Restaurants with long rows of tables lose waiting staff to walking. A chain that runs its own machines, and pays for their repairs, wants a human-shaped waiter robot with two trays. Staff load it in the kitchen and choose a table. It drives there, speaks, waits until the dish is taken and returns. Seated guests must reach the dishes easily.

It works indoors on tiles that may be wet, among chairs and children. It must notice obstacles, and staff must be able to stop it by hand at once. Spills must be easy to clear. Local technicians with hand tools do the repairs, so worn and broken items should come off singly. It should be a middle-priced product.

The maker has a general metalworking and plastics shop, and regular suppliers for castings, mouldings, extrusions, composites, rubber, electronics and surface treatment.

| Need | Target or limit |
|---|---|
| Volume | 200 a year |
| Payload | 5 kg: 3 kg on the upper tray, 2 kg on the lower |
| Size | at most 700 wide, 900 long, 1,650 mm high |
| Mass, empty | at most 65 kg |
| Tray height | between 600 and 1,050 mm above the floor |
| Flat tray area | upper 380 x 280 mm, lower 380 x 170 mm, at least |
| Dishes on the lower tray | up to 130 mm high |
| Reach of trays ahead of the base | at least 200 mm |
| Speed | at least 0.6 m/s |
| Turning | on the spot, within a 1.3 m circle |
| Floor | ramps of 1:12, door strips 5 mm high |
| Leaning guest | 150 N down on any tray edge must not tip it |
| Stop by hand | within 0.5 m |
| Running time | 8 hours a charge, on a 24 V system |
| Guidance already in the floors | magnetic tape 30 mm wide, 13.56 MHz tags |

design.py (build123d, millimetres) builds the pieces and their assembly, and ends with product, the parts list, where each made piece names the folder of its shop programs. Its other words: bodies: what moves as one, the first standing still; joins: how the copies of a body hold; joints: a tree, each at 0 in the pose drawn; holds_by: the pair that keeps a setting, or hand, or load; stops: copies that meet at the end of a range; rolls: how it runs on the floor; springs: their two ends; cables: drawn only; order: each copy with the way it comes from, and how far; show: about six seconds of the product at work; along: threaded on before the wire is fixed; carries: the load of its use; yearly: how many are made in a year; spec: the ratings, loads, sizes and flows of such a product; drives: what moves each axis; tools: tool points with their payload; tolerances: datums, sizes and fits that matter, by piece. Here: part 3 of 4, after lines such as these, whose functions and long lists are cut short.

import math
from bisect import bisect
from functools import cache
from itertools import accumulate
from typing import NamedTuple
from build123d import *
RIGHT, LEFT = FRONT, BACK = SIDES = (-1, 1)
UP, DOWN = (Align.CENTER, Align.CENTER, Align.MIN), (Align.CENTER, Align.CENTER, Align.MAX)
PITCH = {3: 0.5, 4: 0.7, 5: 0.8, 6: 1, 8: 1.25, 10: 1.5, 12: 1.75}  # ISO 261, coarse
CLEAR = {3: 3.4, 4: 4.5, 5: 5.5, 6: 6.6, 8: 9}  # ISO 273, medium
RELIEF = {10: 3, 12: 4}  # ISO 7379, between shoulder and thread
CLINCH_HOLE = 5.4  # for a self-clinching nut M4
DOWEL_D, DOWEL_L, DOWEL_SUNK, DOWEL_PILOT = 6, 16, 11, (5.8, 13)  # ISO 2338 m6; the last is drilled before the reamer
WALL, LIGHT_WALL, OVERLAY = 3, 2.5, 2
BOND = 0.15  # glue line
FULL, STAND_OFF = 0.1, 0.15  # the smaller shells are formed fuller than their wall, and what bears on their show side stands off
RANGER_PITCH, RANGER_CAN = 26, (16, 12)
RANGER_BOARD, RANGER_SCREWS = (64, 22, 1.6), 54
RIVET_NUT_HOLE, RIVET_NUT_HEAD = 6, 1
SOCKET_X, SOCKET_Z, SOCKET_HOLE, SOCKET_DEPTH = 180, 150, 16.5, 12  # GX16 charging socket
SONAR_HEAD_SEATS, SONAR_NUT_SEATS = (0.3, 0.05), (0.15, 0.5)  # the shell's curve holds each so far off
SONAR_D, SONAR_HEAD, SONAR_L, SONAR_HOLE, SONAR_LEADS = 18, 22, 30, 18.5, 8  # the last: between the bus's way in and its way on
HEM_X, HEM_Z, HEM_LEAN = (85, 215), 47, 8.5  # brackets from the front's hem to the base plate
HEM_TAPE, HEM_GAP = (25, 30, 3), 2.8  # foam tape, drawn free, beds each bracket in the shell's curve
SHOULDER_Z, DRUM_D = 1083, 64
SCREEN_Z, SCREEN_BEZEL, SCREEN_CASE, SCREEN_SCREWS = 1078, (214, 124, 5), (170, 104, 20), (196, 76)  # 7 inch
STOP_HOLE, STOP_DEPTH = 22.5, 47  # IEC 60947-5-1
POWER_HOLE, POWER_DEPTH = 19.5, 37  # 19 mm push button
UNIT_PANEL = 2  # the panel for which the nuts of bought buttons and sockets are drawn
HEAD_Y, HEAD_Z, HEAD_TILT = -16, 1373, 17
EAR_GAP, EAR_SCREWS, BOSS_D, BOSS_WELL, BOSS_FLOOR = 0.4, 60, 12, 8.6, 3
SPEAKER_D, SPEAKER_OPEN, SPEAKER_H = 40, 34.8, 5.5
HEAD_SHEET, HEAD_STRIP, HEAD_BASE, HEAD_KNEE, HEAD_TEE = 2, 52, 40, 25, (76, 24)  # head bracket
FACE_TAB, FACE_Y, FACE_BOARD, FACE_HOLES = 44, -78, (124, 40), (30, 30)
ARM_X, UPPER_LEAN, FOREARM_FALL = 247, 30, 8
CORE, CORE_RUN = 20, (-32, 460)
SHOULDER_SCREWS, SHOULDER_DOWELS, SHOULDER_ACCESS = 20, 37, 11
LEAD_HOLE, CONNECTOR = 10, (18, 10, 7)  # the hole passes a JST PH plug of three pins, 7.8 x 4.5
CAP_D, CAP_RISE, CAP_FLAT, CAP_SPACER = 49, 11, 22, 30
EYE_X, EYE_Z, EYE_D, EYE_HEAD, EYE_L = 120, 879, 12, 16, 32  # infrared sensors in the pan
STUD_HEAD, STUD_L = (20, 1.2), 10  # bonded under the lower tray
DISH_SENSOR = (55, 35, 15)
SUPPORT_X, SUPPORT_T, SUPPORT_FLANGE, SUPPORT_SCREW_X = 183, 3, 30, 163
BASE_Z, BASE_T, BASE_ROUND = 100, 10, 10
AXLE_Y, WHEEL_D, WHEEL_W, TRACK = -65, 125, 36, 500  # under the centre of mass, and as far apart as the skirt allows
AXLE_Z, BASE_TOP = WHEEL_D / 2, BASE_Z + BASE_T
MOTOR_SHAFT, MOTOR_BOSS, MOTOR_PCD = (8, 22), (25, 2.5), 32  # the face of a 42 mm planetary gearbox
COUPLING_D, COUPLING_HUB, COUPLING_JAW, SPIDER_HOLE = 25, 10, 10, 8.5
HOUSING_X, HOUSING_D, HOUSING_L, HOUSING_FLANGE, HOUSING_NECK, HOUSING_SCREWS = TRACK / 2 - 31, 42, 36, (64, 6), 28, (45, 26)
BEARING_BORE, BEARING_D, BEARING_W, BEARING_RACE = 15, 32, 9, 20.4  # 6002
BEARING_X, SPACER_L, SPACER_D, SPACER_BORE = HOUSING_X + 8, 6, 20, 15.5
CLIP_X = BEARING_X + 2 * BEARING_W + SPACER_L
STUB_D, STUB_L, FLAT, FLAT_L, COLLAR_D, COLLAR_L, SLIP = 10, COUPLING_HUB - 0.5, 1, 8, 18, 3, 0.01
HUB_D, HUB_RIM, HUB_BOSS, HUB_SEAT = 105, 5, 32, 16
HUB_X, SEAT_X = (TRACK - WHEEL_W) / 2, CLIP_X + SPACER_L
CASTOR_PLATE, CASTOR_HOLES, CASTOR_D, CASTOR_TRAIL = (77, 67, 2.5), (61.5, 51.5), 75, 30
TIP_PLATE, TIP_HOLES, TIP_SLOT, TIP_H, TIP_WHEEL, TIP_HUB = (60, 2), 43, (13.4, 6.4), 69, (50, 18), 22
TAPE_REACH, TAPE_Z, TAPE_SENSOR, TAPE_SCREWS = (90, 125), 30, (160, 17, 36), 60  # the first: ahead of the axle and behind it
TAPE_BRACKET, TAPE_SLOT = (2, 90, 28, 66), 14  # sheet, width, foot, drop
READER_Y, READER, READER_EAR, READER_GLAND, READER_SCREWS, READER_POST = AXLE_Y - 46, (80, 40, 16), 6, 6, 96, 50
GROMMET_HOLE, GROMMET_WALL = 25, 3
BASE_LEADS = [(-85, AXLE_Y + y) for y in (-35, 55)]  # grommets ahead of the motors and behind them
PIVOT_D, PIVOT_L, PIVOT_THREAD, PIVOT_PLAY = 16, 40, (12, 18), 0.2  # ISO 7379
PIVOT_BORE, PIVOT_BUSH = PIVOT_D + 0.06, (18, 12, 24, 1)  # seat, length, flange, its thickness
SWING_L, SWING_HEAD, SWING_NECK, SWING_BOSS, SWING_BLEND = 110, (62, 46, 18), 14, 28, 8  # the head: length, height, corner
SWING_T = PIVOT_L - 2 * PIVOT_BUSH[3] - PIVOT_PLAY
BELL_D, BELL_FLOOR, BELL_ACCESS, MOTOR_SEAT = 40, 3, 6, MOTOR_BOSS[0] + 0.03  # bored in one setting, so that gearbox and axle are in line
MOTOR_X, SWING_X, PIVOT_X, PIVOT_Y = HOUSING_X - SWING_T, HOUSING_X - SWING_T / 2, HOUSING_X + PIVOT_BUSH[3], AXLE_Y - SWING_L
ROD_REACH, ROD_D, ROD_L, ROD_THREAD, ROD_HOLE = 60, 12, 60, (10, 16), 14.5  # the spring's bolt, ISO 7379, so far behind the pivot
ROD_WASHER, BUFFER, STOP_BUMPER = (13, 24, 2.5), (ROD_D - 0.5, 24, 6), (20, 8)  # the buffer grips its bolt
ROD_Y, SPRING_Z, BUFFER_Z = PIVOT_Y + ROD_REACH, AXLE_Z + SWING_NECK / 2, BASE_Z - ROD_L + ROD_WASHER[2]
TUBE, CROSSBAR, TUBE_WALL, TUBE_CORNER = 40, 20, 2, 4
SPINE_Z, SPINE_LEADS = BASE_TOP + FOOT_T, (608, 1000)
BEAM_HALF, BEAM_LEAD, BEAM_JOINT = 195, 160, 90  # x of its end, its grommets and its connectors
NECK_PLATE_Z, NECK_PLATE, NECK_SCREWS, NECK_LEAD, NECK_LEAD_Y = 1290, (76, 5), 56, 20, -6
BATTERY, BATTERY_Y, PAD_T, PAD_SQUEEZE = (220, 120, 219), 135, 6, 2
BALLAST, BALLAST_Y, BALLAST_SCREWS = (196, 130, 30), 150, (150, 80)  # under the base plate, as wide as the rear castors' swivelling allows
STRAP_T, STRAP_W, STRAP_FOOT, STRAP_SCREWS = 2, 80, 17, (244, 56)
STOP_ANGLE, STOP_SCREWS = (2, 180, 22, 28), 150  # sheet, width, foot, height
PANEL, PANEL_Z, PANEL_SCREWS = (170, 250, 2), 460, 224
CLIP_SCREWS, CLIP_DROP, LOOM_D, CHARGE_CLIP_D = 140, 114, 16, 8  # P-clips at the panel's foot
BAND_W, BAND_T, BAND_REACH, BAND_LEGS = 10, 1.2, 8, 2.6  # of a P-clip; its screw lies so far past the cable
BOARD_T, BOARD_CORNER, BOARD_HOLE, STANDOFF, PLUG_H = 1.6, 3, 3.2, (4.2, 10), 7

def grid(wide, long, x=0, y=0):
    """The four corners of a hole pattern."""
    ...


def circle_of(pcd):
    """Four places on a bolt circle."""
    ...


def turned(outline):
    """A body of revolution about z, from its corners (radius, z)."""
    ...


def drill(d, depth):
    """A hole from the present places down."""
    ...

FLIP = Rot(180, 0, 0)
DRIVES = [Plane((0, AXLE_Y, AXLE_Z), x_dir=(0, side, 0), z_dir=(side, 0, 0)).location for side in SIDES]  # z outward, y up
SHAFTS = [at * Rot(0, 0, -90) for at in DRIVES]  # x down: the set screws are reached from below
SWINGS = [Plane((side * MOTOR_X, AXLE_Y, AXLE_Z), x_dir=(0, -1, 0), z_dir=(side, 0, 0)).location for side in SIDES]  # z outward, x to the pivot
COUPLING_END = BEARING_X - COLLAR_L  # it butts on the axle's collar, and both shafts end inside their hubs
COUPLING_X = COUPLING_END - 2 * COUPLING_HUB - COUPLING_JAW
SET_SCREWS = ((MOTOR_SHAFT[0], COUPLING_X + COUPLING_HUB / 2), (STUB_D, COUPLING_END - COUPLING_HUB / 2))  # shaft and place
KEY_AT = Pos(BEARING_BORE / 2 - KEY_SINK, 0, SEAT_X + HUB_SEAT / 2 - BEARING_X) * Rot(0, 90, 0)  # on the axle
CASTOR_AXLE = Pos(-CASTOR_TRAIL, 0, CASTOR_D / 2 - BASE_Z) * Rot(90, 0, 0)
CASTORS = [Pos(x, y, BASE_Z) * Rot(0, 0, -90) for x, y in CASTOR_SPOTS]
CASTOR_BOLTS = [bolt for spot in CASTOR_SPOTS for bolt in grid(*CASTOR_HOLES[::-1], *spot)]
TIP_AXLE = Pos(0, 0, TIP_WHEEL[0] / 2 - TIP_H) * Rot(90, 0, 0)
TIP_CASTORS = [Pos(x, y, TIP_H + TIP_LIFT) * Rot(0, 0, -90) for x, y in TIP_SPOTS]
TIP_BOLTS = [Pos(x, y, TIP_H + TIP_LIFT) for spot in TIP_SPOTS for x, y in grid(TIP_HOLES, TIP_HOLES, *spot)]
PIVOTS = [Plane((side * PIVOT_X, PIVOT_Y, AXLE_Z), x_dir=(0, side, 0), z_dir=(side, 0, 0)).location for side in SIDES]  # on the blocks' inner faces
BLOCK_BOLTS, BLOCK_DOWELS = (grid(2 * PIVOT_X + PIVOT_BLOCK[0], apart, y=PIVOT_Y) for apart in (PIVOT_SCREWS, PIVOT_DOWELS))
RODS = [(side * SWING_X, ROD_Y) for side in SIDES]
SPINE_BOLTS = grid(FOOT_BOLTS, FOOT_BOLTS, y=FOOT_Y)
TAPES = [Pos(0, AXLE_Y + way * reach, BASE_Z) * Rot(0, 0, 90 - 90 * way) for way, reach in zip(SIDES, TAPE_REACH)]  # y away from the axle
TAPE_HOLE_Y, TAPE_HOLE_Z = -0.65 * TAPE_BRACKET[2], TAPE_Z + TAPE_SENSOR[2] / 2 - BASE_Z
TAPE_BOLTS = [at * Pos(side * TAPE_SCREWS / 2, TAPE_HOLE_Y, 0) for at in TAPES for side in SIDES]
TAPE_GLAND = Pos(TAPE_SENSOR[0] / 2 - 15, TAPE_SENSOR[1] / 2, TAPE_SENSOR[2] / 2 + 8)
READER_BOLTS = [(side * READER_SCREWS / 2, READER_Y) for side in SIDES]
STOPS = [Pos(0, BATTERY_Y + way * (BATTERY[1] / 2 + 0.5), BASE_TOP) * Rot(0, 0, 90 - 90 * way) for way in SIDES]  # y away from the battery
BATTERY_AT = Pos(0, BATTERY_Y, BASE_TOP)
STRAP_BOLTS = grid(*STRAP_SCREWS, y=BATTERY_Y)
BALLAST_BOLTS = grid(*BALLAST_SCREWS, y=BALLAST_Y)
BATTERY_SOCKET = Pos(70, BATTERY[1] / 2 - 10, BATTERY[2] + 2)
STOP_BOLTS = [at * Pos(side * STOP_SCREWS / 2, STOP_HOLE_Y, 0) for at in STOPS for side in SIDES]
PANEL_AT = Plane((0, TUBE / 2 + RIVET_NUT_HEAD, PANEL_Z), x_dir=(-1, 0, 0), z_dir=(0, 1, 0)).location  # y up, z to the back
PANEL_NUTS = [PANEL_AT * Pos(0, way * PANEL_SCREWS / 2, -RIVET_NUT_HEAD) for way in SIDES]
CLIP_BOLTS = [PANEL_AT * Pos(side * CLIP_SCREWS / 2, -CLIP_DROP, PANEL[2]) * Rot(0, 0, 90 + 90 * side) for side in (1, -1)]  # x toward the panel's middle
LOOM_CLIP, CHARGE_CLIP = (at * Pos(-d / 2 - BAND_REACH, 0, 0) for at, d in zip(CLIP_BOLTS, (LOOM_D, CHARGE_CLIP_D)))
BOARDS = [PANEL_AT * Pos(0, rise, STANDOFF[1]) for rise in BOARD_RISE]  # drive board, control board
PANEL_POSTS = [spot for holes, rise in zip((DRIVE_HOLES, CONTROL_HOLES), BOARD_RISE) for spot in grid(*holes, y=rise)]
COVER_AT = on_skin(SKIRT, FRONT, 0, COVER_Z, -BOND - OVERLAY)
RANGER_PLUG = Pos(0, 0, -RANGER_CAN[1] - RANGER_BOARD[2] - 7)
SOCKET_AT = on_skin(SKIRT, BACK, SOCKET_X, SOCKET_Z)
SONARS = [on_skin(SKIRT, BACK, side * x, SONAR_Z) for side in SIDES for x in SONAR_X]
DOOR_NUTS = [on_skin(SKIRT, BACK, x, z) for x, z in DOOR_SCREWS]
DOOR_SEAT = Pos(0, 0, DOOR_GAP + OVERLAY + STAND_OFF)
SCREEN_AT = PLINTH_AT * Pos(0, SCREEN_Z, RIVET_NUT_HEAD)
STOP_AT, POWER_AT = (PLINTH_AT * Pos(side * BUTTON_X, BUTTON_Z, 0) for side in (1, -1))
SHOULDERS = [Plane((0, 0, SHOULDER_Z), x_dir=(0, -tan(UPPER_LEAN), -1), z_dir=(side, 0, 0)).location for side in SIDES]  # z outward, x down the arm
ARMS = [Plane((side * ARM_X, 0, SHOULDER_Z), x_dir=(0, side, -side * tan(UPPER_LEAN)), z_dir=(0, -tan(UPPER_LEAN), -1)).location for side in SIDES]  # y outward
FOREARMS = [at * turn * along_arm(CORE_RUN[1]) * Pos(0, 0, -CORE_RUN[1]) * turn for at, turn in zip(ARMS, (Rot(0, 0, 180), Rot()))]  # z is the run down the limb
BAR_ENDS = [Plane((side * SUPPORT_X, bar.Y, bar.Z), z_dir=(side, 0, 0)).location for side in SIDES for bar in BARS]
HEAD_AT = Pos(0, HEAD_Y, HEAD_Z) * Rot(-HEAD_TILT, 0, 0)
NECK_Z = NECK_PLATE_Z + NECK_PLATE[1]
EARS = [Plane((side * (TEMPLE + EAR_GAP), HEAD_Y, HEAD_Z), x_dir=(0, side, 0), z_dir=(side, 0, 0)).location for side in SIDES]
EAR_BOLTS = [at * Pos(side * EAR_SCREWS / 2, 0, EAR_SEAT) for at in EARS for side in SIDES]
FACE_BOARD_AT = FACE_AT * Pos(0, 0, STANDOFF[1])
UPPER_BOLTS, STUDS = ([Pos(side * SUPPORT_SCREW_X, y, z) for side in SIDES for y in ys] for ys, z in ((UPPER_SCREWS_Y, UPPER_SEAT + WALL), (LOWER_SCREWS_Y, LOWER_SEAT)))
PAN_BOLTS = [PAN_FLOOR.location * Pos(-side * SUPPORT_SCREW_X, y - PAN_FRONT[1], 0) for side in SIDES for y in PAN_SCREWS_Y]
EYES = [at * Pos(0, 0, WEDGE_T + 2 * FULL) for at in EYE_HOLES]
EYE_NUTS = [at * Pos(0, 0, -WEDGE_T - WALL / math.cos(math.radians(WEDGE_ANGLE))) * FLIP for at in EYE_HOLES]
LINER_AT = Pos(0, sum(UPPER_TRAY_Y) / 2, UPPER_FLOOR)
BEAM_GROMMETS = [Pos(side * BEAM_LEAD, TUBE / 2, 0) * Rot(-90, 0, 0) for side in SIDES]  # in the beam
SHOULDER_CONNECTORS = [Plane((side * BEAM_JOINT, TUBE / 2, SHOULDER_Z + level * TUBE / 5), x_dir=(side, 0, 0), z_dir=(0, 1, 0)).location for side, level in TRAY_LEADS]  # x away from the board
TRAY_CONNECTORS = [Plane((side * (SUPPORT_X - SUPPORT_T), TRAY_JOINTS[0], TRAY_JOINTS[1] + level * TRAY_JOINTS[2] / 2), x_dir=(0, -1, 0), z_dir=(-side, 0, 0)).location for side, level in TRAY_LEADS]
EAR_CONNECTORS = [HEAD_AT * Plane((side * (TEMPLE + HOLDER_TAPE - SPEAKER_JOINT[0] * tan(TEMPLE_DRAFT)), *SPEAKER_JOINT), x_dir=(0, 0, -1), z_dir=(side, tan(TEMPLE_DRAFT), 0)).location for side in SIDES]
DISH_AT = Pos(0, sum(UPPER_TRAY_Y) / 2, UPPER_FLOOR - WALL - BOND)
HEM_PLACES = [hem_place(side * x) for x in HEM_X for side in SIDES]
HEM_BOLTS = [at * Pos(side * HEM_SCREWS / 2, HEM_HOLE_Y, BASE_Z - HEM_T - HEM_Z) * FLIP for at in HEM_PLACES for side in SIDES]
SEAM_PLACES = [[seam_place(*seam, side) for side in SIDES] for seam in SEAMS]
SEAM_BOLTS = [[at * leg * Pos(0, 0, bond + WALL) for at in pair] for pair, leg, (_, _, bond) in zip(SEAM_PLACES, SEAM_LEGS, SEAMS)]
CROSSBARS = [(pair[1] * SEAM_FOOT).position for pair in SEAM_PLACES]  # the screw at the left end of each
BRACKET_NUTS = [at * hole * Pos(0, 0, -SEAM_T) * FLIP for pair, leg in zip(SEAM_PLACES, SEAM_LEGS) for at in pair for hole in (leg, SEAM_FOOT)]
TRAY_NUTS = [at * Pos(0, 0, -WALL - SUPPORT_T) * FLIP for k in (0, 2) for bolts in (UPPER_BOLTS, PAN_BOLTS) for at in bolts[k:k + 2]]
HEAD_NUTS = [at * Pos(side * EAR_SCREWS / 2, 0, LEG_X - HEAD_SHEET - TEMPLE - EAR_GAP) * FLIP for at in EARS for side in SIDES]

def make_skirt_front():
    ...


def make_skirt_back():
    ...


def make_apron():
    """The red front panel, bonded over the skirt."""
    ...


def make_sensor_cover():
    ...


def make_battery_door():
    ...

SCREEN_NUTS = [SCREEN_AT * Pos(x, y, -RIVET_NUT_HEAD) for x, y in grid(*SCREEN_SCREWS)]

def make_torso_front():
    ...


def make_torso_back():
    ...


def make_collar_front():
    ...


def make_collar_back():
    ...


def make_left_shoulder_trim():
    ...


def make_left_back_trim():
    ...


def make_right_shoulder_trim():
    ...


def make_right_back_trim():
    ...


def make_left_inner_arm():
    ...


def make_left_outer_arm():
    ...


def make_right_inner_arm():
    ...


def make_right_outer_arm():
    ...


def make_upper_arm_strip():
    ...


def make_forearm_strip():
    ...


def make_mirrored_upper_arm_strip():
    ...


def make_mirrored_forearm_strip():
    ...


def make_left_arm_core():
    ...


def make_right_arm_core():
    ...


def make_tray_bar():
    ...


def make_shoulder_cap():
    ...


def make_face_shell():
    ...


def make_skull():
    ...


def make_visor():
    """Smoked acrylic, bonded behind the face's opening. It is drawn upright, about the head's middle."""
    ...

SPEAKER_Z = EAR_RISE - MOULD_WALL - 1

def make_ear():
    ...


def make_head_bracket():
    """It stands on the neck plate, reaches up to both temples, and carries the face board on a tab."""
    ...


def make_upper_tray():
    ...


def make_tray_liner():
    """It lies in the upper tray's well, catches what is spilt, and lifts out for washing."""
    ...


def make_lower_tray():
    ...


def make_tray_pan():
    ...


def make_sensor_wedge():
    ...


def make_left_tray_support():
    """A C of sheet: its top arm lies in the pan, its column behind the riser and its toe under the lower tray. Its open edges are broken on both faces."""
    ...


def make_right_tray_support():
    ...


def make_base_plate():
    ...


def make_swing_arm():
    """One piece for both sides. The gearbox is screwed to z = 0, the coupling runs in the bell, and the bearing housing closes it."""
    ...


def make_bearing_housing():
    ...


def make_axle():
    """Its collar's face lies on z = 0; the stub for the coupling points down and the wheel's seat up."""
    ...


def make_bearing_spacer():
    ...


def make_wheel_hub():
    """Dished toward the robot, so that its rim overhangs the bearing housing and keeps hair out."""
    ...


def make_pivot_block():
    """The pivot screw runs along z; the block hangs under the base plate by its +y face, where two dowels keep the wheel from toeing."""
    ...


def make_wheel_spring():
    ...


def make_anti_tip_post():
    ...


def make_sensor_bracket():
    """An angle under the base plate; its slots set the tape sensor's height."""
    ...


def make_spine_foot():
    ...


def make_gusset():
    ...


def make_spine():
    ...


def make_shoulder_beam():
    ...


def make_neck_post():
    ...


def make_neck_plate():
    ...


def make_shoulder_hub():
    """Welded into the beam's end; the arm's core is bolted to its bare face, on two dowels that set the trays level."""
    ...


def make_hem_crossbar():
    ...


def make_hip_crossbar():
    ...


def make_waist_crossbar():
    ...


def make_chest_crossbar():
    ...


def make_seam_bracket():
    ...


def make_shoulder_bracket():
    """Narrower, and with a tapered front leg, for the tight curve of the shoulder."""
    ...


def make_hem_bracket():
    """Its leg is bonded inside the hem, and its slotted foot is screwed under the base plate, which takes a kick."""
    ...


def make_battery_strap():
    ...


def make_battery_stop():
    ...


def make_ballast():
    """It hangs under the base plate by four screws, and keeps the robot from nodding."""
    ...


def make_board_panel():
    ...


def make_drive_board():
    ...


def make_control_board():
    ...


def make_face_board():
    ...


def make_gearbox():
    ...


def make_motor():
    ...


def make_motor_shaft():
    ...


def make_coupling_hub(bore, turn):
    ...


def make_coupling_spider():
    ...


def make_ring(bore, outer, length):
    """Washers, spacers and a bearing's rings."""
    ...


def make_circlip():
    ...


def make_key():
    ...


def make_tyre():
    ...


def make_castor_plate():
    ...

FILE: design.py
def make_castor_fork():
    crown, t, gap = -11.5, CASTOR_PLATE[2], 32
    with BuildPart() as fork:
        with BuildSketch(Plane.YZ):
            with Locations((0, crown - BASE_Z)):
                RectangleRounded(gap + 2 * t, 2 * BASE_Z, 2.5 * t)
                RectangleRounded(gap, 2 * BASE_Z - 2 * t, 1.5 * t, mode=Mode.SUBTRACT)
        extrude(amount=CASTOR_D, both=True)
        with BuildSketch(Plane.XZ):
            Polygon((25, crown), (-25, crown), (-CASTOR_TRAIL - 10, CASTOR_AXLE.position.Z), (-CASTOR_TRAIL + 7, CASTOR_AXLE.position.Z - 7), (25, crown - 9), align=None)
            with Locations((-CASTOR_TRAIL, CASTOR_AXLE.position.Z)):
                Circle(10.4)
        extrude(amount=gap, both=True, mode=Mode.INTERSECT)
        with Locations((0, 0, crown)):
            Cone(25, 23, 4.8, align=UP)  # lower race
            Hole(5.1, 2 * t)
        with Locations(CASTOR_AXLE):
            Cylinder(4, gap + 2 * t + 13)
        with BuildSketch(*(Plane(CASTOR_AXLE).offset(side * (gap / 2 + t + 2.6)) for side in SIDES)):
            RegularPolygon(6.4, 6, major_radius=False)
        extrude(amount=2.6, both=True)
    return fork.part


def make_castor_wheel():
    tread, r = 12.5, CASTOR_D / 2
    half = [(4.1, 15.8), (9.2, 15.8), (9.2, 5), (25, 5), (25, 11), (28.5, 11), (28.5, tread), (r, tread)]
    with BuildPart() as wheel:
        add(turned([*half, *((x, -z) for x, z in half[::-1])]).moved(CASTOR_AXLE))
        fillet(wheel.edges().filter_by(GeomType.CIRCLE).group_by(SortBy.RADIUS)[-1], 4)
    return wheel.part


def make_anti_tip_fork():
    (size, t), z = TIP_PLATE, TIP_AXLE.position.Z
    with BuildPart() as fork:
        with BuildSketch():
            RectangleRounded(size, size, 5)
            with PolarLocations(TIP_HOLES / math.sqrt(2), 4, 45):
                SlotOverall(*TIP_SLOT, mode=Mode.SUBTRACT)
        extrude(amount=-t)
        with BuildSketch(*(Plane.XZ.offset(side * (TIP_HUB + t) / 2) for side in SIDES)):
            Polygon((17, -t), (-17, -t), (-8, z), (8, z), align=None)
            with Locations((0, z)):
                Circle(8)
        extrude(amount=t / 2, both=True)
        with Locations(TIP_AXLE):
            Cylinder(3, TIP_HUB)
        with BuildSketch(*(Plane(TIP_AXLE).offset(side * (TIP_HUB / 2 + t + 1.8)) for side in SIDES)):
            RegularPolygon(4.8, 6, major_radius=False)
        extrude(amount=1.8, both=True)
    return fork.part


def make_anti_tip_wheel():
    r, tread = (v / 2 for v in TIP_WHEEL)
    half = [(3.1, TIP_HUB / 2 - 0.2), (7, TIP_HUB / 2 - 0.2), (7, 3.5), (18.5, 3.5), (18.5, tread), (r, tread)]
    with BuildPart() as wheel:
        add(turned([*half, *((x, -z) for x, z in half[::-1])]).moved(TIP_AXLE))
        fillet(wheel.edges().filter_by(GeomType.CIRCLE).group_by(SortBy.RADIUS)[-1], 4)
    return wheel.part


def make_flanged_bush(bore, outer, length, flange_d, flange_t):
    end = flange_t - length
    return turned([(bore / 2, flange_t), (flange_d / 2, flange_t), (flange_d / 2, 0), (outer / 2, 0), (outer / 2, end + 0.4), (outer / 2 - 0.4, end), (bore / 2, end)])


def make_bumper(d, high):
    return turned([(0, 0), (d / 2, 0), (0.42 * d, -high), (0, -high)])


def make_grommet(t, hole=GROMMET_HOLE):
    bore, seat, lip = (hole / 2 + way * GROMMET_WALL for way in (-1, 0, 1))
    with BuildPart() as grommet:
        add(turned([(bore, 2), (lip, 2), (lip, 0), (seat, 0), (seat, -t), (seat + 0.8, -t), (seat - 1, -t - 3), (bore, -t - 3)]))
        fillet(grommet.edges().filter_by(GeomType.CIRCLE).group_by(Axis.Z)[-1], 0.8)
    return grommet.part


def make_p_clip(d):
    """Its lower leg lies on z = 0; the cable runs along y, and the screw is at +x."""
    t, screw = BAND_T, d / 2 + BAND_REACH
    loop, bend, upper = (d + t) / 2, 1 + t / 2, BAND_LEGS - t / 2
    fall = math.degrees(math.asin((d / 2 + t - upper - bend) / (loop + bend)))
    knee, end = (loop + bend) * math.cos(math.radians(fall)), screw + BAND_W / 2
    with BuildPart() as clip:
        with BuildLine(Plane.XZ) as path:
            Line((end, t / 2), (0, t / 2))
            CenterArc((0, d / 2 + t), loop, -90, -270 - fall)
            CenterArc((knee, upper + bend), bend, 180 - fall, 90 + fall)
            Line((knee, upper), (end, upper))
        with BuildSketch(Plane((end, 0, t / 2), x_dir=(0, 1, 0), z_dir=(-1, 0, 0))):
            Rectangle(BAND_W, t)
        sweep(path=path.line)
        with Locations((screw, 0)):
            Hole(4.4 / 2)
        fillet(clip.edges().filter_by(Axis.Z).group_by(Axis.X)[-1], 0.4 * BAND_W)
    return clip.part


def make_tape_sensor():
    """Its back lies on y = 0, with two tapped holes."""
    with BuildPart() as sensor:
        Box(*TAPE_SENSOR, align=(Align.CENTER, Align.MIN, Align.CENTER))
        fillet(sensor.edges().filter_by(Axis.Y), 3)
        with Locations(*(Pos(side * TAPE_SCREWS / 2, 0, 0) * Rot(90, 0, 0) for side in SIDES)):
            drill(4, 9)
        with Locations(TAPE_GLAND):
            Cylinder(5, 8, align=DOWN)
    return sensor.part


def make_tag_reader():
    with BuildPart() as reader:
        with BuildSketch():
            RectangleRounded(*READER[:2], 5)
        extrude(amount=-READER[2])
        with BuildSketch():
            SlotCenterToCenter(READER_SCREWS, 14)
            with GridLocations(READER_SCREWS, 0, 2, 1):
                Circle(CLEAR[4] / 2, mode=Mode.SUBTRACT)
        extrude(amount=-READER_EAR)
        Cylinder(5, READER_GLAND, align=UP)
    return reader.part


def make_battery():
    with BuildPart() as battery:
        Box(*BATTERY, align=UP)
        fillet(battery.edges().filter_by(Axis.Z), 6)
        with Locations(BATTERY_SOCKET):
            Box(16, 8.5, 8, align=DOWN)  # XT60, for both load and charge
    return battery.part


def make_battery_pad():
    """Drawn free; the strap squeezes it onto the battery."""
    with BuildPart() as pad:
        Box(BATTERY[0] - 30, STRAP_W - 10, PAD_T, align=UP)
    return pad.part


def make_hem_tape():
    with BuildPart() as tape:
        Box(*HEM_TAPE, align=UP)
    return tape.part


def make_ranger():
    """The cans' faces lie on z = 0."""
    (can, long), (wide, high, t) = RANGER_CAN, RANGER_BOARD
    with BuildPart() as ranger:
        with Locations((0, 0, -long)):
            Box(wide, high, t, align=DOWN)
            with GridLocations(RANGER_SCREWS, 0, 2, 1):
                drill(3.2, t)
        with GridLocations(RANGER_PITCH, 0, 2, 1):
            Cylinder(can / 2, long, align=DOWN)
            drill(can - 5, 3)
        with Locations(RANGER_PLUG):
            Box(12, 6, 7, align=UP)
    return ranger.part


def make_barrel_sensor(d, head, length):
    """Its head lies on z = 0."""
    with BuildPart() as sensor:
        Cylinder(head / 2, 2, align=UP)
        fillet(sensor.edges().group_by(Axis.Z)[-1], 1.2)
        Cylinder(d / 2, length, align=DOWN)
    return sensor.part


def make_dish_sensor():
    with BuildPart() as sensor:
        Box(*DISH_SENSOR, align=DOWN)
        fillet(sensor.edges().filter_by(Axis.Z), 4)
    return sensor.part


def make_connector():
    """A keyed plug in its in-line socket, which lies in a self-adhesive holder on z = 0. The leads run along x."""
    long, wide, high = CONNECTOR
    with BuildPart() as connector:
        with Locations((-long / 2, 0, high / 2)):
            Box(long - 4, wide, high, align=(Align.MIN, Align.CENTER, Align.CENTER))
            fillet(connector.edges().filter_by(Axis.X).group_by(Axis.Z)[-1], 1)
            Box(long, 7.8, 4.5, align=(Align.MIN, Align.CENTER, Align.CENTER))  # the plug
    return connector.part


def make_screen():
    """Its bezel lies on z = 0. It lifts out from outside, and the buttons' nuts are reached through its opening."""
    with BuildPart() as screen:
        with BuildSketch():
            RectangleRounded(*SCREEN_CASE[:2], 5)
        extrude(amount=-SCREEN_CASE[2])
        with BuildSketch():
            RectangleRounded(*SCREEN_BEZEL[:2], 10)
        extrude(amount=SCREEN_BEZEL[2])
        fillet(screen.edges().group_by(Axis.Z)[-1], 1.5)
        with Locations(*grid(*SCREEN_SCREWS)):
            Hole(CLEAR[4] / 2)
        with Locations((0, 0, SCREEN_BEZEL[2])):
            Box(154, 86, 1.5, align=DOWN, mode=Mode.SUBTRACT)  # the glass
    return screen.part


def make_speaker():
    a, r = SPEAKER_OPEN / 2, SPEAKER_D / 2
    return turned([(0, -1.2), (6, -2.2), (a - 3, -0.6), (a, -0.6), (a, 0), (r, 0), (r, -1.2), (a, -1.2), (a - 1, -3.5), (8.5, -3.5), (8.5, -SPEAKER_H), (0, -SPEAKER_H)])


def make_stop_body():
    with BuildPart() as collar:
        Cylinder(29.5 / 2, 11, align=UP)
        fillet(collar.edges().group_by(Axis.Z)[-1], 1.2)
        Cylinder(22 / 2, 13, align=DOWN)
        with Locations((0, 0, 11)):
            drill(18.3, 6)
    return collar.part


def make_stop_head():
    with BuildPart() as head:
        with Locations((0, 0, 39)):
            Cylinder(40 / 2, 19, align=DOWN)
            fillet(head.edges().group_by(Axis.Z)[-1], 9.5)
            fillet(head.edges().group_by(Axis.Z)[0], 1.5)
            Cylinder(18 / 2, 29, align=DOWN)
    return head.part


def make_stop_nut():
    with BuildPart() as nut:
        with Locations((0, 0, -UNIT_PANEL - 6)):
            add(make_ring(22, 29, 6))
        with PolarLocations(29 / 2, 12):
            Hole(1.5)
    return nut.part


def make_stop_contacts():
    with BuildPart() as contacts:
        with Locations((0, 0, -13)):
            Box(29.5, 29.5, 6, align=DOWN)
            fillet(contacts.edges().filter_by(Axis.Z), 2)
            with GridLocations(10, 0, 2, 1):
                Box(9.7, 38, STOP_DEPTH - 13, align=DOWN)
        with Locations(*(Pos(x, y, -STOP_DEPTH) * FLIP for x, y in grid(10, 28))):
            drill(6.5, 2)  # screw terminals
    return contacts.part


def make_power_body():
    with BuildPart() as switch:
        add(turned([(7.35, 2), (10.2, 2), (11, 1.2), (11, 0), (9.5, 0), (9.5, -16), (8.5, -16), (8.5, -30), (0, -30), (0, -3), (7.35, -3)]))
        with Locations((0, 0, -30)):
            with Locations((0, 0), *circle_of(9.5)):
                Box(0.5, 2.8, POWER_DEPTH - 30, align=DOWN)  # solder tabs
    return switch.part


def make_power_button():
    return turned([(0, -0.5), (7.25, -0.5), (7.25, 2), (7, 2.3), (0, 2.3)])


def make_charging_socket():
    """The flange's face lies on z = 0, behind the shell."""
    with BuildPart() as socket:
        add(turned([(0, 1), (6.6, 1), (6.6, 11.5), (8, 11.5), (8, 0), (9.5, 0), (9.5, -2.5), (8, -2.5), (8, -7.5), (0, -7.5)]))
        with Locations((0, 0, -SOCKET_DEPTH)):
            with PolarLocations(3.8, 3, 150):
                Cylinder(1, SOCKET_DEPTH + 9.5, align=UP)
    return socket.part


# ---------------------------------------------------------------- fasteners


def with_socket(blank, top, across, depth):
    with BuildPart() as screw:
        add(blank)
        with BuildSketch(Plane.XY.offset(top)):
            RegularPolygon(across / 2, 6, major_radius=False)
        extrude(amount=-depth, mode=Mode.SUBTRACT)
    return screw.part


def shank(d, length):
    return [(0, -length), (d / 2 - 0.1 * d, -length), (d / 2, 0.1 * d - length), (d / 2, 0)]


@cache
def make_cap_screw(d, length):
    """ISO 4762"""
    head, key = {4: (7, 3), 5: (8.5, 4), 6: (10, 5), 8: (13, 6)}[d]
    return with_socket(turned([*shank(d, length), (head / 2, 0), (head / 2, 0.9 * d), (head / 2 - 0.1 * d, d), (0, d)]), d, key, 0.55 * d)


@cache
def make_button_screw(d, length):
    """ISO 7380"""
    head, high, key = {3: (5.7, 1.65, 2), 4: (7.6, 2.2, 2.5)}[d]
    with BuildPart() as blank:
        with BuildSketch(Plane.XZ):
            with BuildLine():
                Polyline((0.4 * d, high), (0, high), *shank(d, length), (head / 2, 0), (head / 2, 0.15 * high))
                RadiusArc((head / 2, 0.15 * high), (0.4 * d, high), -0.6 * head)
            make_face()
        revolve(axis=Axis.Z)
    return with_socket(blank.part, high, key, 0.6 * high)


def make_set_screw(d, length):
    """ISO 4026"""
    return with_socket(turned([*shank(d, length), (0, 0)]), 0, d / 2, 0.6 * d)


def make_tapping_screw():
    with BuildPart() as screw:
        add(turned([(0, -9.5), (0.3, -9.5), (1.45, -7.2), (1.45, 0), (2.75, 0), (2.75, 1.4), (1.8, 2.4), (0, 2.4)]))
        with Locations((0, 0, 2.4), Pos(0, 0, 2.4) * Rot(0, 0, 90)):
            Box(2.8, 0.7, 1.3, align=DOWN, mode=Mode.SUBTRACT)
    return screw.part


def make_shoulder_screw(d, length, thread, thread_length):
    """ISO 7379; the shoulder's end lies on z = 0."""
    (head, high, key), neck, relief = {12: (18, 8, 6), 16: (24, 10, 8)}[d], 0.4 * thread, RELIEF[thread]
    outline = [*shank(thread, thread_length)[:3], (thread / 2, -relief), (neck, -relief), (neck, 0), (d / 2, 0), (d / 2, length), (head / 2, length), (head / 2, length + high), (0, length + high)]
    return with_socket(turned(outline), length + high, key, 0.6 * high)


def make_dowel():
    with BuildPart() as dowel:
        Cylinder(DOWEL_D / 2, DOWEL_L, align=UP)
        chamfer(dowel.edges().filter_by(GeomType.CIRCLE), 0.6)
    return dowel.part


def make_bonding_stud():
    d, t = STUD_HEAD
    return turned([*shank(4, STUD_L), (d / 2, 0), (d / 2, t), (0, t)])


def make_nut(d, across, high, crown=0):
    """A hexagon nut; with a crown, an ISO 10511 lock nut."""
    with BuildPart() as nut:
        with BuildSketch():
            RegularPolygon(across / 2, 6, major_radius=False)
        extrude(amount=high)
        if crown:
            Cone(across / 2, 0.42 * across, high + crown, align=UP)
        Hole(d / 2)
    return nut.part


def make_panel_nut(d, across, high, z):
    """The nut of a panel unit, where it sits on a standard panel."""
    with BuildPart() as nut:
        with Locations((0, 0, z)):
            add(make_nut(d, across, high))
    return nut.part


def make_clinch_nut():
    """Its body stands on the sheet at z = 0, and its shank is in the hole."""
    return turned([(2, -0.9), (CLINCH_HOLE / 2, -0.9), (CLINCH_HOLE / 2, 0), (3.95, 0), (3.95, 2), (2, 2)])

def make_rivet_nut():
    """Drawn as sold, without the collar that setting folds behind the sheet"""
    return turned([(2, -10), (2.95, -10), (2.95, 0), (4.5, 0), (4.5, RIVET_NUT_HEAD), (2.35, RIVET_NUT_HEAD), (2.35, -5.5), (2, -5.5)])


if __name__ == "__main__":
    gearbox, motor, motor_shaft, swing_arm = make_gearbox(), make_motor(), make_motor_shaft(), make_swing_arm()
    motor_hub, spider, axle_hub = make_coupling_hub(MOTOR_SHAFT[0], 0), make_coupling_spider(), make_coupling_hub(STUB_D, 90)
    housing, axle, spacer, circlip, key, hub, tyre = make_bearing_housing(), make_axle(), make_bearing_spacer(), make_circlip(), make_key(), make_wheel_hub(), make_tyre()
    inner_ring, outer_ring = make_ring(BEARING_BORE, BEARING_RACE, BEARING_W), make_ring(BEARING_RACE + 0.6, BEARING_D, BEARING_W)
    castor_plate, castor_fork, castor_wheel = make_castor_plate(), make_castor_fork(), make_castor_wheel()
    pivot_block, pivot_bush, pivot_screw = make_pivot_block(), make_flanged_bush(PIVOT_BORE, *PIVOT_BUSH), make_shoulder_screw(PIVOT_D, PIVOT_L, *PIVOT_THREAD)
    sensor_bracket, tape_sensor, reader_post = make_sensor_bracket(), make_tape_sensor(), make_ring(4.2, 10, READER_POST)
    spring, spring_bolt, buffer_washer, buffer, bumper = make_wheel_spring(), make_shoulder_screw(ROD_D, ROD_L, *ROD_THREAD), make_ring(*ROD_WASHER), make_ring(*BUFFER), make_bumper(*STOP_BUMPER)
    dowel, stud, wedge, connector = make_dowel(), make_bonding_stud(), make_sensor_wedge(), make_connector()
    gusset, shoulder_hub, seam_bracket, shoulder_bracket, battery_stop = make_gusset(), make_shoulder_hub(), make_seam_bracket(), make_shoulder_bracket(), make_battery_stop()
    plate_grommet, spine_grommet, standoff, rivet_nut = make_grommet(BASE_T), make_grommet(TUBE_WALL), make_ring(3, *STANDOFF), make_rivet_nut()
    tray_bar, cap_spacer, cap, ear, speaker, eye = make_tray_bar(), make_ring(4.2, 10, CAP_SPACER), make_shoulder_cap(), make_ear(), make_speaker(), make_barrel_sensor(EYE_D, EYE_HEAD, EYE_L)
    tip_fork, tip_wheel, tip_post, hem_bracket, hem_tape = make_anti_tip_fork(), make_anti_tip_wheel(), make_anti_tip_post(), make_hem_bracket(), make_hem_tape()
    sonar, sonar_nut = make_barrel_sensor(SONAR_D, SONAR_HEAD, SONAR_L), make_nut(SONAR_D, 22, 5)
    upper_strip, mirrored_upper_strip, forearm_strip, mirrored_forearm_strip = make_upper_arm_strip(), make_mirrored_upper_arm_strip(), make_forearm_strip(), make_mirrored_forearm_strip()
    set_screw, tapping_screw, nut_m4, nut_m8, eye_nut = make_set_screw(4, 8), make_tapping_screw(), make_nut(4, 7, 3.2, 1.8), make_nut(8, 13, 6.8, 2.4), make_nut(EYE_D, 17, 4)
    washer_m4, washer_m5, washer_m6, wheel_washer, clinch_nut = make_ring(4.3, 9, 0.8), make_ring(5.3, 10, 1), make_ring(6.4, 12, 1.6), make_ring(5.3, 20, 1.2), make_clinch_nut()
    bearings = [at * Pos(0, 0, BEARING_X + k * (BEARING_W + SPACER_L)) for at in DRIVES for k in range(2)]
    hub_end, behind = SEAT_X + HUB_SEAT, Pos(0, 0, -WALL)
    tape_screws = [at * Pos(side * TAPE_SCREWS / 2, -TAPE_BRACKET[0], TAPE_HOLE_Z) * Rot(90, 0, 0) for at in TAPES for side in SIDES]
    crossbar_screws = [Pos(side * bar.X, TUBE / 2 + CROSSBAR, bar.Z) * Rot(-90, 0, 0) for bar in CROSSBARS for side in SIDES]
    crossbars = [Pos(0, (TUBE + CROSSBAR) / 2, bar.Z) for bar in CROSSBARS]
    board_posts = [*(PANEL_AT * Pos(x, y, STANDOFF[1]) for x, y in PANEL_POSTS), *(FACE_BOARD_AT * Pos(x, y, 0) for x, y in grid(*FACE_HOLES))]

    assembly = Compound(children=[
        Pos(0, 0, BASE_Z) * make_base_plate(),  # Base plate-1
        *[at * pivot_block for at in PIVOTS],  # Pivot block
        *[Pos(x, y, BASE_Z - DOWEL_SUNK) * dowel for x, y in BLOCK_DOWELS],  # Block dowel
        *[Pos(x, y, BASE_TOP) * make_cap_screw(8, 25) for x, y in BLOCK_BOLTS],  # Block screw
        *[at * FLIP * pivot_screw for at in PIVOTS],  # Pivot screw
        *[at * swing_arm for at in SWINGS],  # Swing arm
        *[at * Pos(SWING_L, 0, 0) * end * pivot_bush for at in SWINGS for end in (FLIP, Pos(0, 0, SWING_T))],  # Pivot bush
        *[Pos(x, y, SPRING_Z) * spring for x, y in RODS],  # Wheel spring
        *[Pos(x, y, BASE_Z) * FLIP * spring_bolt for x, y in RODS],  # Spring bolt
        *[Pos(x, y, BASE_Z - ROD_L) * buffer_washer for x, y in RODS],  # Buffer washer
        *[Pos(x, y, BUFFER_Z) * buffer for x, y in RODS],  # Buffer
        *[Pos(side * SWING_X, AXLE_Y, BASE_Z) * bumper for side in SIDES],  # Stop bumper
        *[at * Pos(0, 0, MOTOR_X) * gearbox for at in DRIVES],  # Gearbox
        *[at * Pos(0, 0, MOTOR_X) * motor for at in DRIVES],  # Motor
        *[at * Pos(0, 0, MOTOR_X) * motor_shaft for at in SHAFTS],  # Gearbox shaft
        *[at * Pos(x, y, MOTOR_X + BELL_FLOOR) * make_cap_screw(4, 10) for at in DRIVES for x, y in circle_of(MOTOR_PCD)],  # Motor screw
        *[at * Pos(0, 0, COUPLING_X) * motor_hub for at in SHAFTS],  # Coupling motor hub
        *[at * Pos(0, 0, COUPLING_X + COUPLING_HUB) * spider for at in SHAFTS],  # Coupling spider
        *[at * Pos(0, 0, COUPLING_END) * FLIP * axle_hub for at in SHAFTS],  # Coupling axle hub
        *[at * Pos(d / 2 - FLAT + 8, 0, z) * Rot(0, 90, 0) * set_screw for at in SHAFTS for d, z in SET_SCREWS],  # Set screw
        *[at * Pos(0, 0, HOUSING_X) * housing for at in DRIVES],  # Bearing housing
        *[at * Pos(x, y, HOUSING_X + HOUSING_FLANGE[1]) * make_cap_screw(5, 16) for at in DRIVES for x, y in grid(*HOUSING_SCREWS)],  # Housing screw
        *[at * inner_ring for at in bearings],  # Bearing inner ring
        *[at * outer_ring for at in bearings],  # Bearing outer ring
        *[at * Pos(0, 0, BEARING_W) * spacer for at in bearings],  # Bearing spacer
        *[at * Pos(0, 0, CLIP_X) * circlip for at in DRIVES],  # Circlip
        *[at * Pos(0, 0, BEARING_X) * axle for at in SHAFTS],  # Axle
        *[at * Pos(0, 0, BEARING_X) * KEY_AT * key for at in SHAFTS],  # Key
        *[at * Pos(0, 0, HUB_X) * hub for at in SHAFTS],  # Wheel hub
        *[at * Pos(0, 0, HUB_X) * tyre for at in DRIVES],  # Tyre
        *[at * Pos(0, 0, hub_end) * wheel_washer for at in DRIVES],  # Wheel washer
        *[at * Pos(0, 0, hub_end + 1.2) * make_cap_screw(5, 12) for at in DRIVES],  # Wheel screw
        *[at * castor_plate for at in CASTORS],  # Castor plate
        *[at * castor_fork for at in CASTORS],  # Castor fork
        *[at * castor_wheel for at in CASTORS],  # Castor wheel
        *[Pos(x, y, BASE_TOP) * make_cap_screw(8, 25) for x, y in CASTOR_BOLTS],  # Castor bolt
        *[Pos(x, y, BASE_Z - CASTOR_PLATE[2]) * FLIP * nut_m8 for x, y in CASTOR_BOLTS],  # Castor nut
        *[at * tip_fork for at in TIP_CASTORS],  # Anti-tip fork
        *[at * tip_wheel for at in TIP_CASTORS],  # Anti-tip wheel
        *[at * tip_post for at in TIP_BOLTS],  # Anti-tip post
        *[at * Pos(0, 0, -TIP_PLATE[1]) * FLIP * washer_m6 for at in TIP_BOLTS],  # Anti-tip washer
        *[at * Pos(0, 0, -TIP_PLATE[1] - 1.6) * FLIP * make_cap_screw(6, 40) for at in TIP_BOLTS],  # Anti-tip screw
        *[at * sensor_bracket for at in TAPES],  # Sensor bracket
        *[at * Pos(0, 0, TAPE_HOLE_Z) * tape_sensor for at in TAPES],  # Tape sensor
        *[at * washer_m4 for at in tape_screws],  # Sensor washer
        *[at * Pos(0, 0, 0.8) * make_cap_screw(4, 10) for at in tape_screws],  # Sensor screw
        *[at * Pos(0, 0, -TAPE_BRACKET[0]) * FLIP * make_cap_screw(5, 8) for at in TAPE_BOLTS],  # Sensor bracket screw
        Pos(0, READER_Y, BASE_Z - READER_POST) * make_tag_reader(),  # Tag reader-1
        *[Pos(x, y, BASE_Z - READER_POST) * reader_post for x, y in READER_BOLTS],  # Reader spacer
        *[Pos(x, y, BASE_Z - READER_POST - READER_EAR) * FLIP * make_cap_screw(4, 60) for x, y in READER_BOLTS],  # Reader screw
        *[Pos(x, y, BASE_TOP) * plate_grommet for x, y in BASE_LEADS],  # Plate grommet
        Pos(0, 0, BASE_TOP) * make_spine_foot(),  # Spine foot-1
        Pos(0, 0, SPINE_Z) * make_spine(),  # Spine-1
        *[Rot(0, 0, -90 * k) * Pos(TUBE / 2, 0, SPINE_Z) * gusset for k in range(3)],  # Gusset
        Pos(0, 0, SHOULDER_Z) * make_shoulder_beam(),  # Shoulder beam-1
        Pos(0, 0, SHOULDER_Z + TUBE / 2) * make_neck_post(),  # Neck post-1
        Pos(0, 0, NECK_PLATE_Z) * make_neck_plate(),  # Neck plate-1
        *[at * Pos(0, 0, BEAM_HALF) * shoulder_hub for at in SHOULDERS],  # Shoulder hub
        crossbars[0] * make_hem_crossbar(),  # Hem crossbar-1
        crossbars[1] * make_hip_crossbar(),  # Hip crossbar-1
        crossbars[2] * make_waist_crossbar(),  # Waist crossbar-1
        crossbars[3] * make_chest_crossbar(),  # Chest crossbar-1
        *[Pos(x, y, BASE_Z) * FLIP * make_cap_screw(8, 30) for x, y in SPINE_BOLTS],  # Foot bolt
        *[Pos(x, y, SPINE_Z) * nut_m8 for x, y in SPINE_BOLTS],  # Foot nut
        *[Pos(0, TUBE / 2, z) * Rot(-90, 0, 0) * spine_grommet for z in SPINE_LEADS],  # Spine grommet
        *[Pos(0, 0, SHOULDER_Z) * at * spine_grommet for at in BEAM_GROMMETS],  # Beam grommet
        Pos(0, BALLAST_Y, BASE_Z) * make_ballast(),  # Ballast-1
        *[Pos(x, y, BASE_Z - BALLAST[2]) * FLIP * washer_m6 for x, y in BALLAST_BOLTS],  # Ballast washer
        *[Pos(x, y, BASE_Z - BALLAST[2] - 1.6) * FLIP * make_cap_screw(6, 40) for x, y in BALLAST_BOLTS],  # Ballast screw
        BATTERY_AT * make_battery(),  # Battery-1
        BATTERY_AT * Pos(0, 0, BATTERY[2] - PAD_SQUEEZE) * make_battery_pad(),  # Battery pad-1
        BATTERY_AT * make_battery_strap(),  # Battery strap-1
        *[Pos(x, y, BASE_TOP + STRAP_T) * make_cap_screw(5, 12) for x, y in STRAP_BOLTS],  # Strap screw
        *[at * battery_stop for at in STOPS],  # Battery stop
        *[at * Pos(0, 0, STOP_ANGLE[0]) * make_cap_screw(5, 8) for at in STOP_BOLTS],  # Battery stop screw
        PANEL_AT * make_board_panel(),  # Board panel-1
        *[at * Pos(0, 0, RIVET_NUT_HEAD + PANEL[2]) * make_button_screw(4, 16) for at in PANEL_NUTS],  # Panel screw
        *[at * Pos(0, 0, -PANEL[2]) * FLIP * clinch_nut for at in CLIP_BOLTS],  # Panel clinch nut
        LOOM_CLIP * make_p_clip(LOOM_D),  # Loom clip-1
        CHARGE_CLIP * make_p_clip(CHARGE_CLIP_D),  # Charge lead clip-1
        *[at * Pos(0, 0, BAND_LEGS) * washer_m4 for at in CLIP_BOLTS],  # Clip washer
        *[at * Pos(0, 0, BAND_LEGS + 0.8) * make_button_screw(4, 8) for at in CLIP_BOLTS],  # Clip screw
        BOARDS[0] * make_drive_board(),  # Drive board-1
        BOARDS[1] * make_control_board(),  # Control board-1
        FACE_BOARD_AT * make_face_board(),  # Face board-1
        *[at * Pos(0, 0, -STANDOFF[1]) * standoff for at in board_posts],  # Standoff
        *[at * Pos(0, 0, BOARD_T) * make_button_screw(3, 6) for at in board_posts],  # Board screw
        *[at * seam_bracket for pair in SEAM_PLACES[:-1] for at in pair],  # Seam bracket
        *[at * shoulder_bracket for at in SEAM_PLACES[-1]],  # Shoulder bracket
        *[at * clinch_nut for at in BRACKET_NUTS],  # Bracket clinch nut
        *[at * washer_m4 for at in crossbar_screws],  # Crossbar washer
        *[at * Pos(0, 0, 0.8) * make_cap_screw(4, 25) for at in crossbar_screws],  # Crossbar screw
        *[at * make_button_screw(4, 8) for pair in SEAM_BOLTS for at in pair],  # Seam screw
        *[at * hem_bracket for at in HEM_PLACES],  # Hem bracket
        *[at * Rot(90 + HEM_LEAN, 0, 0) * hem_tape for at in HEM_PLACES],  # Hem tape
        *[at * washer_m5 for at in HEM_BOLTS],  # Hem washer
        *[at * Pos(0, 0, 1) * make_cap_screw(5, 12) for at in HEM_BOLTS],  # Hem screw
        make_skirt_front(),  # Skirt front-1
        make_skirt_back(),  # Skirt back-1
        make_apron(),  # Apron-1
        COVER_AT * make_sensor_cover(),  # Sensor cover-1
        COVER_AT * make_ranger(),  # Ultrasonic sensor-1
        *[COVER_AT * Pos(side * RANGER_SCREWS / 2, 0, -RANGER_CAN[1] - RANGER_BOARD[2]) * FLIP * tapping_screw for side in SIDES],  # Ultrasonic sensor screw
        make_battery_door(),  # Battery door-1
        *[at * rivet_nut for at in (*DOOR_NUTS, *PANEL_NUTS, *SCREEN_NUTS)],  # Rivet nut
        *[at * DOOR_SEAT * make_button_screw(4, 16) for at in DOOR_NUTS],  # Door screw
        SOCKET_AT * behind * Pos(0, 0, -2 * BOND) * make_charging_socket(),  # Charging socket-1
        SOCKET_AT * Pos(0, 0, -UNIT_PANEL) * make_panel_nut(16, 18, 2, UNIT_PANEL),  # Socket nut-1
        *[at * Pos(0, 0, rise) * sonar for at, rise in zip(SONARS, SONAR_HEAD_SEATS * 2)],  # Skirt sensor
        *[at * behind * Pos(0, 0, -rise) * FLIP * sonar_nut for at, rise in zip(SONARS, SONAR_NUT_SEATS * 2)],  # Skirt sensor nut
        make_torso_front(),  # Torso front-1
        make_torso_back(),  # Torso back-1
        make_collar_front(),  # Collar front-1
        make_collar_back(),  # Collar back-1
        SCREEN_AT * make_screen(),  # Touch screen-1
        *[at * Pos(0, 0, RIVET_NUT_HEAD + SCREEN_BEZEL[2]) * make_button_screw(4, 16) for at in SCREEN_NUTS],  # Screen screw
        STOP_AT * make_stop_body(),  # Emergency stop body-1
        STOP_AT * make_stop_head(),  # Emergency stop head-1
        STOP_AT * behind * Pos(0, 0, UNIT_PANEL) * make_stop_nut(),  # Emergency stop nut-1
        STOP_AT * make_stop_contacts(),  # Emergency stop contacts-1
        POWER_AT * make_power_body(),  # Power switch-1
        POWER_AT * make_power_button(),  # Power button-1
        POWER_AT * behind * Pos(0, 0, UNIT_PANEL) * make_panel_nut(19, 22, 3, -UNIT_PANEL - 3),  # Power switch nut-1
        make_right_shoulder_trim(),  # Right shoulder trim-1
        make_left_shoulder_trim(),  # Left shoulder trim-1
        make_right_back_trim(),  # Right back trim-1
        make_left_back_trim(),  # Left back trim-1
        ARMS[0] * make_right_arm_core(),  # Right arm core-1
        ARMS[0] * make_right_inner_arm(),  # Right inner arm-1
        ARMS[0] * make_right_outer_arm(),  # Right outer arm-1
        ARMS[1] * make_left_arm_core(),  # Left arm core-1
        ARMS[1] * make_left_inner_arm(),  # Left inner arm-1
        ARMS[1] * make_left_outer_arm(),  # Left outer arm-1
        *[at * upper_strip for at in ARMS],  # Upper arm strip
        *[at * mirrored_upper_strip for at in ARMS],  # Mirrored upper arm strip
        *[at * forearm_strip for at in FOREARMS],  # Forearm strip
        *[at * mirrored_forearm_strip for at in FOREARMS],  # Mirrored forearm strip
        *[at * tray_bar for at in BAR_ENDS],  # Tray bar
        *[at * Pos(way * SHOULDER_DOWELS / 2, 0, ARM_X - CORE / 2 - DOWEL_SUNK) * dowel for at in SHOULDERS for way in SIDES],  # Shoulder dowel
        *[at * Pos(way * SHOULDER_SCREWS / 2, 0, ARM_X - CORE / 2 + TUBE_WALL) * make_cap_screw(6, 12) for at in SHOULDERS for way in SIDES],  # Shoulder bolt
        *[at * Pos(0, 0, ARM_X + CORE / 2) * cap_spacer for at in SHOULDERS],  # Cap spacer
        *[at * Pos(0, 0, ARM_X + CORE / 2 + CAP_SPACER) * cap for at in SHOULDERS],  # Shoulder cap
        *[at * Pos(0, 0, ARM_X + CORE / 2 + CAP_SPACER + BOSS_FLOOR) * make_cap_screw(4, 60) for at in SHOULDERS],  # Cap screw
        make_right_tray_support(),  # Right tray support-1
        make_left_tray_support(),  # Left tray support-1
        *[at * clinch_nut for at in TRAY_NUTS],  # Tray clinch nut
        *[at * Pos(0, 0, -SUPPORT_T) * FLIP * make_cap_screw(8, 16) for at in BAR_ENDS],  # Bar bolt
        make_upper_tray(),  # Upper tray-1
        LINER_AT * make_tray_liner(),  # Tray liner-1
        make_lower_tray(),  # Lower tray-1
        *[at * stud for at in STUDS],  # Tray stud
        *[at * Pos(0, 0, -SUPPORT_T) * FLIP * washer_m4 for at in STUDS],  # Stud washer
        *[at * Pos(0, 0, -SUPPORT_T - 0.8) * FLIP * nut_m4 for at in STUDS],  # Stud nut
        make_tray_pan(),  # Tray pan-1
        *[at * make_button_screw(4, 8) for at in (*UPPER_BOLTS, *(bolt * Pos(0, 0, STAND_OFF) for bolt in PAN_BOLTS))],  # Tray screw
        *[at * eye for at in EYES],  # Infrared sensor
        *[at * FLIP * wedge for at in (*EYES, *EYE_NUTS)],  # Sensor wedge
        *[at * eye_nut for at in EYE_NUTS],  # Infrared sensor nut
        *[at * connector for at in (*SHOULDER_CONNECTORS, *TRAY_CONNECTORS, *EAR_CONNECTORS)],  # Lead connector
        DISH_AT * make_dish_sensor(),  # Dish sensor-1
        HEAD_AT * make_skull(),  # Skull-1
        HEAD_AT * make_face_shell(),  # Face shell-1
        Pos(0, HEAD_Y, HEAD_Z) * make_visor(),  # Visor-1
        Pos(0, 0, NECK_Z) * make_head_bracket(),  # Head bracket-1
        *[at * clinch_nut for at in HEAD_NUTS],  # Head clinch nut
        *[Pos(side * NECK_SCREWS / 2, 0, NECK_Z + HEAD_SHEET) * make_cap_screw(5, 8) for side in SIDES],  # Neck screw
        Pos(0, NECK_LEAD_Y, NECK_Z + HEAD_SHEET) * make_grommet(NECK_PLATE[1] + HEAD_SHEET, NECK_LEAD),  # Neck grommet-1
        *[at * ear for at in EARS],  # Ear
        *[at * Pos(0, 0, SPEAKER_Z) * speaker for at in EARS],  # Loudspeaker
        *[at * Pos(0, 0, BOSS_FLOOR) * make_button_screw(4, 12) for at in EAR_BOLTS],  # Ear screw
    ])


# ---------------------------------------------------------------- product

STEEL, CORE_STEEL, SHEET_ALU, BAR_ALU = "mild steel S235", "structural steel S355", "aluminium 5052-H32", "aluminium 6061-T6"
WHITE, RED, BLACK, TRAY_BLACK, FRAME_PAINT = "white plastic", "#c4200f plastic", "black plastic", "#202226 plastic", "dark grey paint"
GEAR_MOTOR = "planetary gear motor 42 mm, 24 V, 110 rpm, 2.7 N m, encoder"
CASTOR = "swivel castor, top plate 77 x 67, 75 x 25 polyurethane, 75 kg"
ANTI_TIP = "fixed castor, rubber 50 x 18, plate 60 x 60, 40 kg"
COUPLING = "jaw coupling 25 x 30, bores 8 and 10, 5 N m"
STOP_BUTTON = "emergency stop button 22 mm, 40 mm head, twist release, 2 NC"
POWER_BUTTON = "panel push button 19 mm, latching, flush, 5 A, lit 12 V"
SOCKET = "GX aviation connector, 16 mm panel socket, 3 pins, 125 V, 7 A"
LOCKED = " with thread lock"  # adhesive, DIN 267-27
PATCHED = " with nylon locking patch"  # DIN 267-28, for screws that touch ABS or are undone in service
INFRARED = "infrared obstacle sensor M12, 12 V 15 mA, 0.8 m, 30 degrees"
SONAR = "ultrasonic obstacle sensor M18, 0.05 to 1.5 m, 120 x 60 degrees, RS-485 looped through, 12 V 15 mA"
STRIP_NAMES = "Upper arm strip, Mirrored upper arm strip, Forearm strip, Mirrored forearm strip"


def made(names, material, finish):
    return {name: {"folder": name.lower().replace(" ", "_").replace("-", "_"), "material": material, "finish": finish} for name in names.split(", ")}


def bought(name, material, finish, grams, *threads):
    return {"bought": name, "material": material, "finish": finish, "grams": grams, **({"threads": list(threads)} if threads else {})}


def thread(d, start, end, male=False, pitch=None):
    return {"male": male, "d": d, "pitch": pitch or PITCH[d], "from": list(start), "to": list(end)}


def shoulder_thread(d, length):
    return thread(d, (0, 0, -RELIEF[d]), (0, 0, -length), True)


def standard(names, size, **words):
    return {name: {"bought": size, **words} for name in names.split(", ")}


def some(name, *numbers):
    return [f"{name}-{n}" for n in numbers]


def each(name, count, group=0):
    """The copies of a piece; with group, the next so many."""
    return some(name, *range(group * count + 1, (group + 1) * count + 1))


def ones(names, number=1):
    return [f"{name}-{number}" for name in names.split(", ")]


def put(copies, way=(0, 0, 1), travel=60):
    return {"put": [copies] if isinstance(copies, str) else copies, "from": [round(v, 4) for v in way], "travel": travel}


def put_by(copies, *moves):
    """A way in of several straight moves, listed from the place outward."""
    return {"put": copies, "path": [list(move) for move in moves]}


def group(name, *steps):
    return {"group": name, "steps": list(steps)}


def outward(place):
    return Plane(place).z_dir


def put_each(copies, places, sign=1, travel=30):
    return [put(copy, outward(place) * sign, travel) for copy, place in zip(copies, places)]


def point(place, x=0, y=0, z=0):
    return (place * Pos(x, y, z)).position


def fits(*features):
    """The tolerances of a piece: a point on each face that fits, with its ISO 286 class or, for a keyway's flank, its plus and minus."""
    return {"general": "ISO 2768-mK", "features": [{"at": [round(v, 4) for v in at], "size" if isinstance(size, str) else "place": size} for at, size in features]}


PIECES = {
    **made("Base plate, Ballast, Battery strap, Battery stop", STEEL, FRAME_PAINT),
    **made("Spine foot, Spine, Gusset, Shoulder beam, Neck post, Neck plate, Shoulder hub, Hem crossbar, Hip crossbar, Waist crossbar, Chest crossbar", STEEL, FRAME_PAINT),
    **made("Right arm core, Left arm core", CORE_STEEL, "black paint"),
    **made("Tray bar, Right tray support, Left tray support", STEEL, "black paint"),
    **made("Seam bracket, Shoulder bracket, Hem bracket, Pivot block, Anti-tip post", STEEL, "zinc steel"),
    **made("Axle, Bearing spacer", "steel C45", "blackened steel"),
    **made("Bearing housing, Wheel hub, Swing arm", BAR_ALU, "aluminium"),
    **made("Sensor bracket, Board panel, Head bracket", SHEET_ALU, "aluminium"),
    **made("Wheel spring", "spring steel", "steel"),
    **made("Drive board, Control board, Face board", "FR4", "green"),
    **made("Skirt front, Skirt back, Battery door, Torso front, Torso back, Face shell, Skull, Ear", "ABS", WHITE),
    **made("Right inner arm, Right outer arm, Left inner arm, Left outer arm", "ABS", WHITE),
    **made("Apron, Sensor cover", "ABS", RED),
    **made("Right shoulder trim, Left shoulder trim, Right back trim, Left back trim", "PA12", RED.replace("plastic", "paint")),
    **made(STRIP_NAMES, "ABS", WHITE),
    **made("Collar front, Collar back", "ABS", BLACK),
    **made("Upper tray, Lower tray, Tray pan", "ABS", TRAY_BLACK),
    **made("Tray liner", "PP", WHITE),

    **made("Sensor wedge", "PA12", TRAY_BLACK),
    **made("Shoulder cap", "ABS", "#b9bdb8 plastic"),
    **made("Visor", "acrylic", "#15101a plastic"),
    "Gearbox": bought(GEAR_MOTOR, "steel and zinc", "steel", 350, *(thread(4, (x, y, 0), (x, y, -8)) for x, y in circle_of(MOTOR_PCD))),
    "Motor": bought(GEAR_MOTOR, "zinc steel", "grey zinc steel", 352),
    "Gearbox shaft": bought(GEAR_MOTOR, "steel C45", "steel", 11.8),
    "Coupling motor hub": bought(COUPLING, "aluminium", "aluminium", 14, thread(4, (COUPLING_D / 2, 0, COUPLING_HUB / 2), (MOTOR_SHAFT[0] / 2, 0, COUPLING_HUB / 2))),
    "Coupling axle hub": bought(COUPLING, "aluminium", "aluminium", 13, thread(4, (COUPLING_D / 2, 0, COUPLING_HUB / 2), (STUB_D / 2, 0, COUPLING_HUB / 2))),
    "Coupling spider": bought(COUPLING, "TPU", "red plastic", 3),
    **standard("Bearing inner ring, Bearing outer ring", "BEARING 6002"),
    "Circlip": {**bought("bore circlip DIN 472 32 x 1.2, groove 33.7 x 1.3", "spring steel", "blackened spring steel", 2.3), "flexible": True},
    "Key": bought("parallel key DIN6885 A 5 x 5 x 12, steel C45", "steel C45", "bright steel", 2.1),
    "Tyre": bought("polyurethane tyre 125 x 105 x 36, 85 Shore A", "polyurethane rubber", "#3a3c40 rubber", 150),
    "Castor plate": bought(CASTOR, "zinc steel", "zinc steel", 153),
    "Castor fork": bought(CASTOR, "zinc steel", "zinc steel", 194),
    "Castor wheel": bought(CASTOR, "rubber", "grey", 87),
    "Anti-tip fork": bought(ANTI_TIP, "zinc steel", "zinc steel", 101),
    "Anti-tip wheel": bought(ANTI_TIP, "rubber", "black rubber", 36),
    "Pivot bush": bought("flanged plain bush 16 x 18 x 12, flange 24, plastic", "filled pa6 with solid lubricant", "dark grey plastic", 1.22),
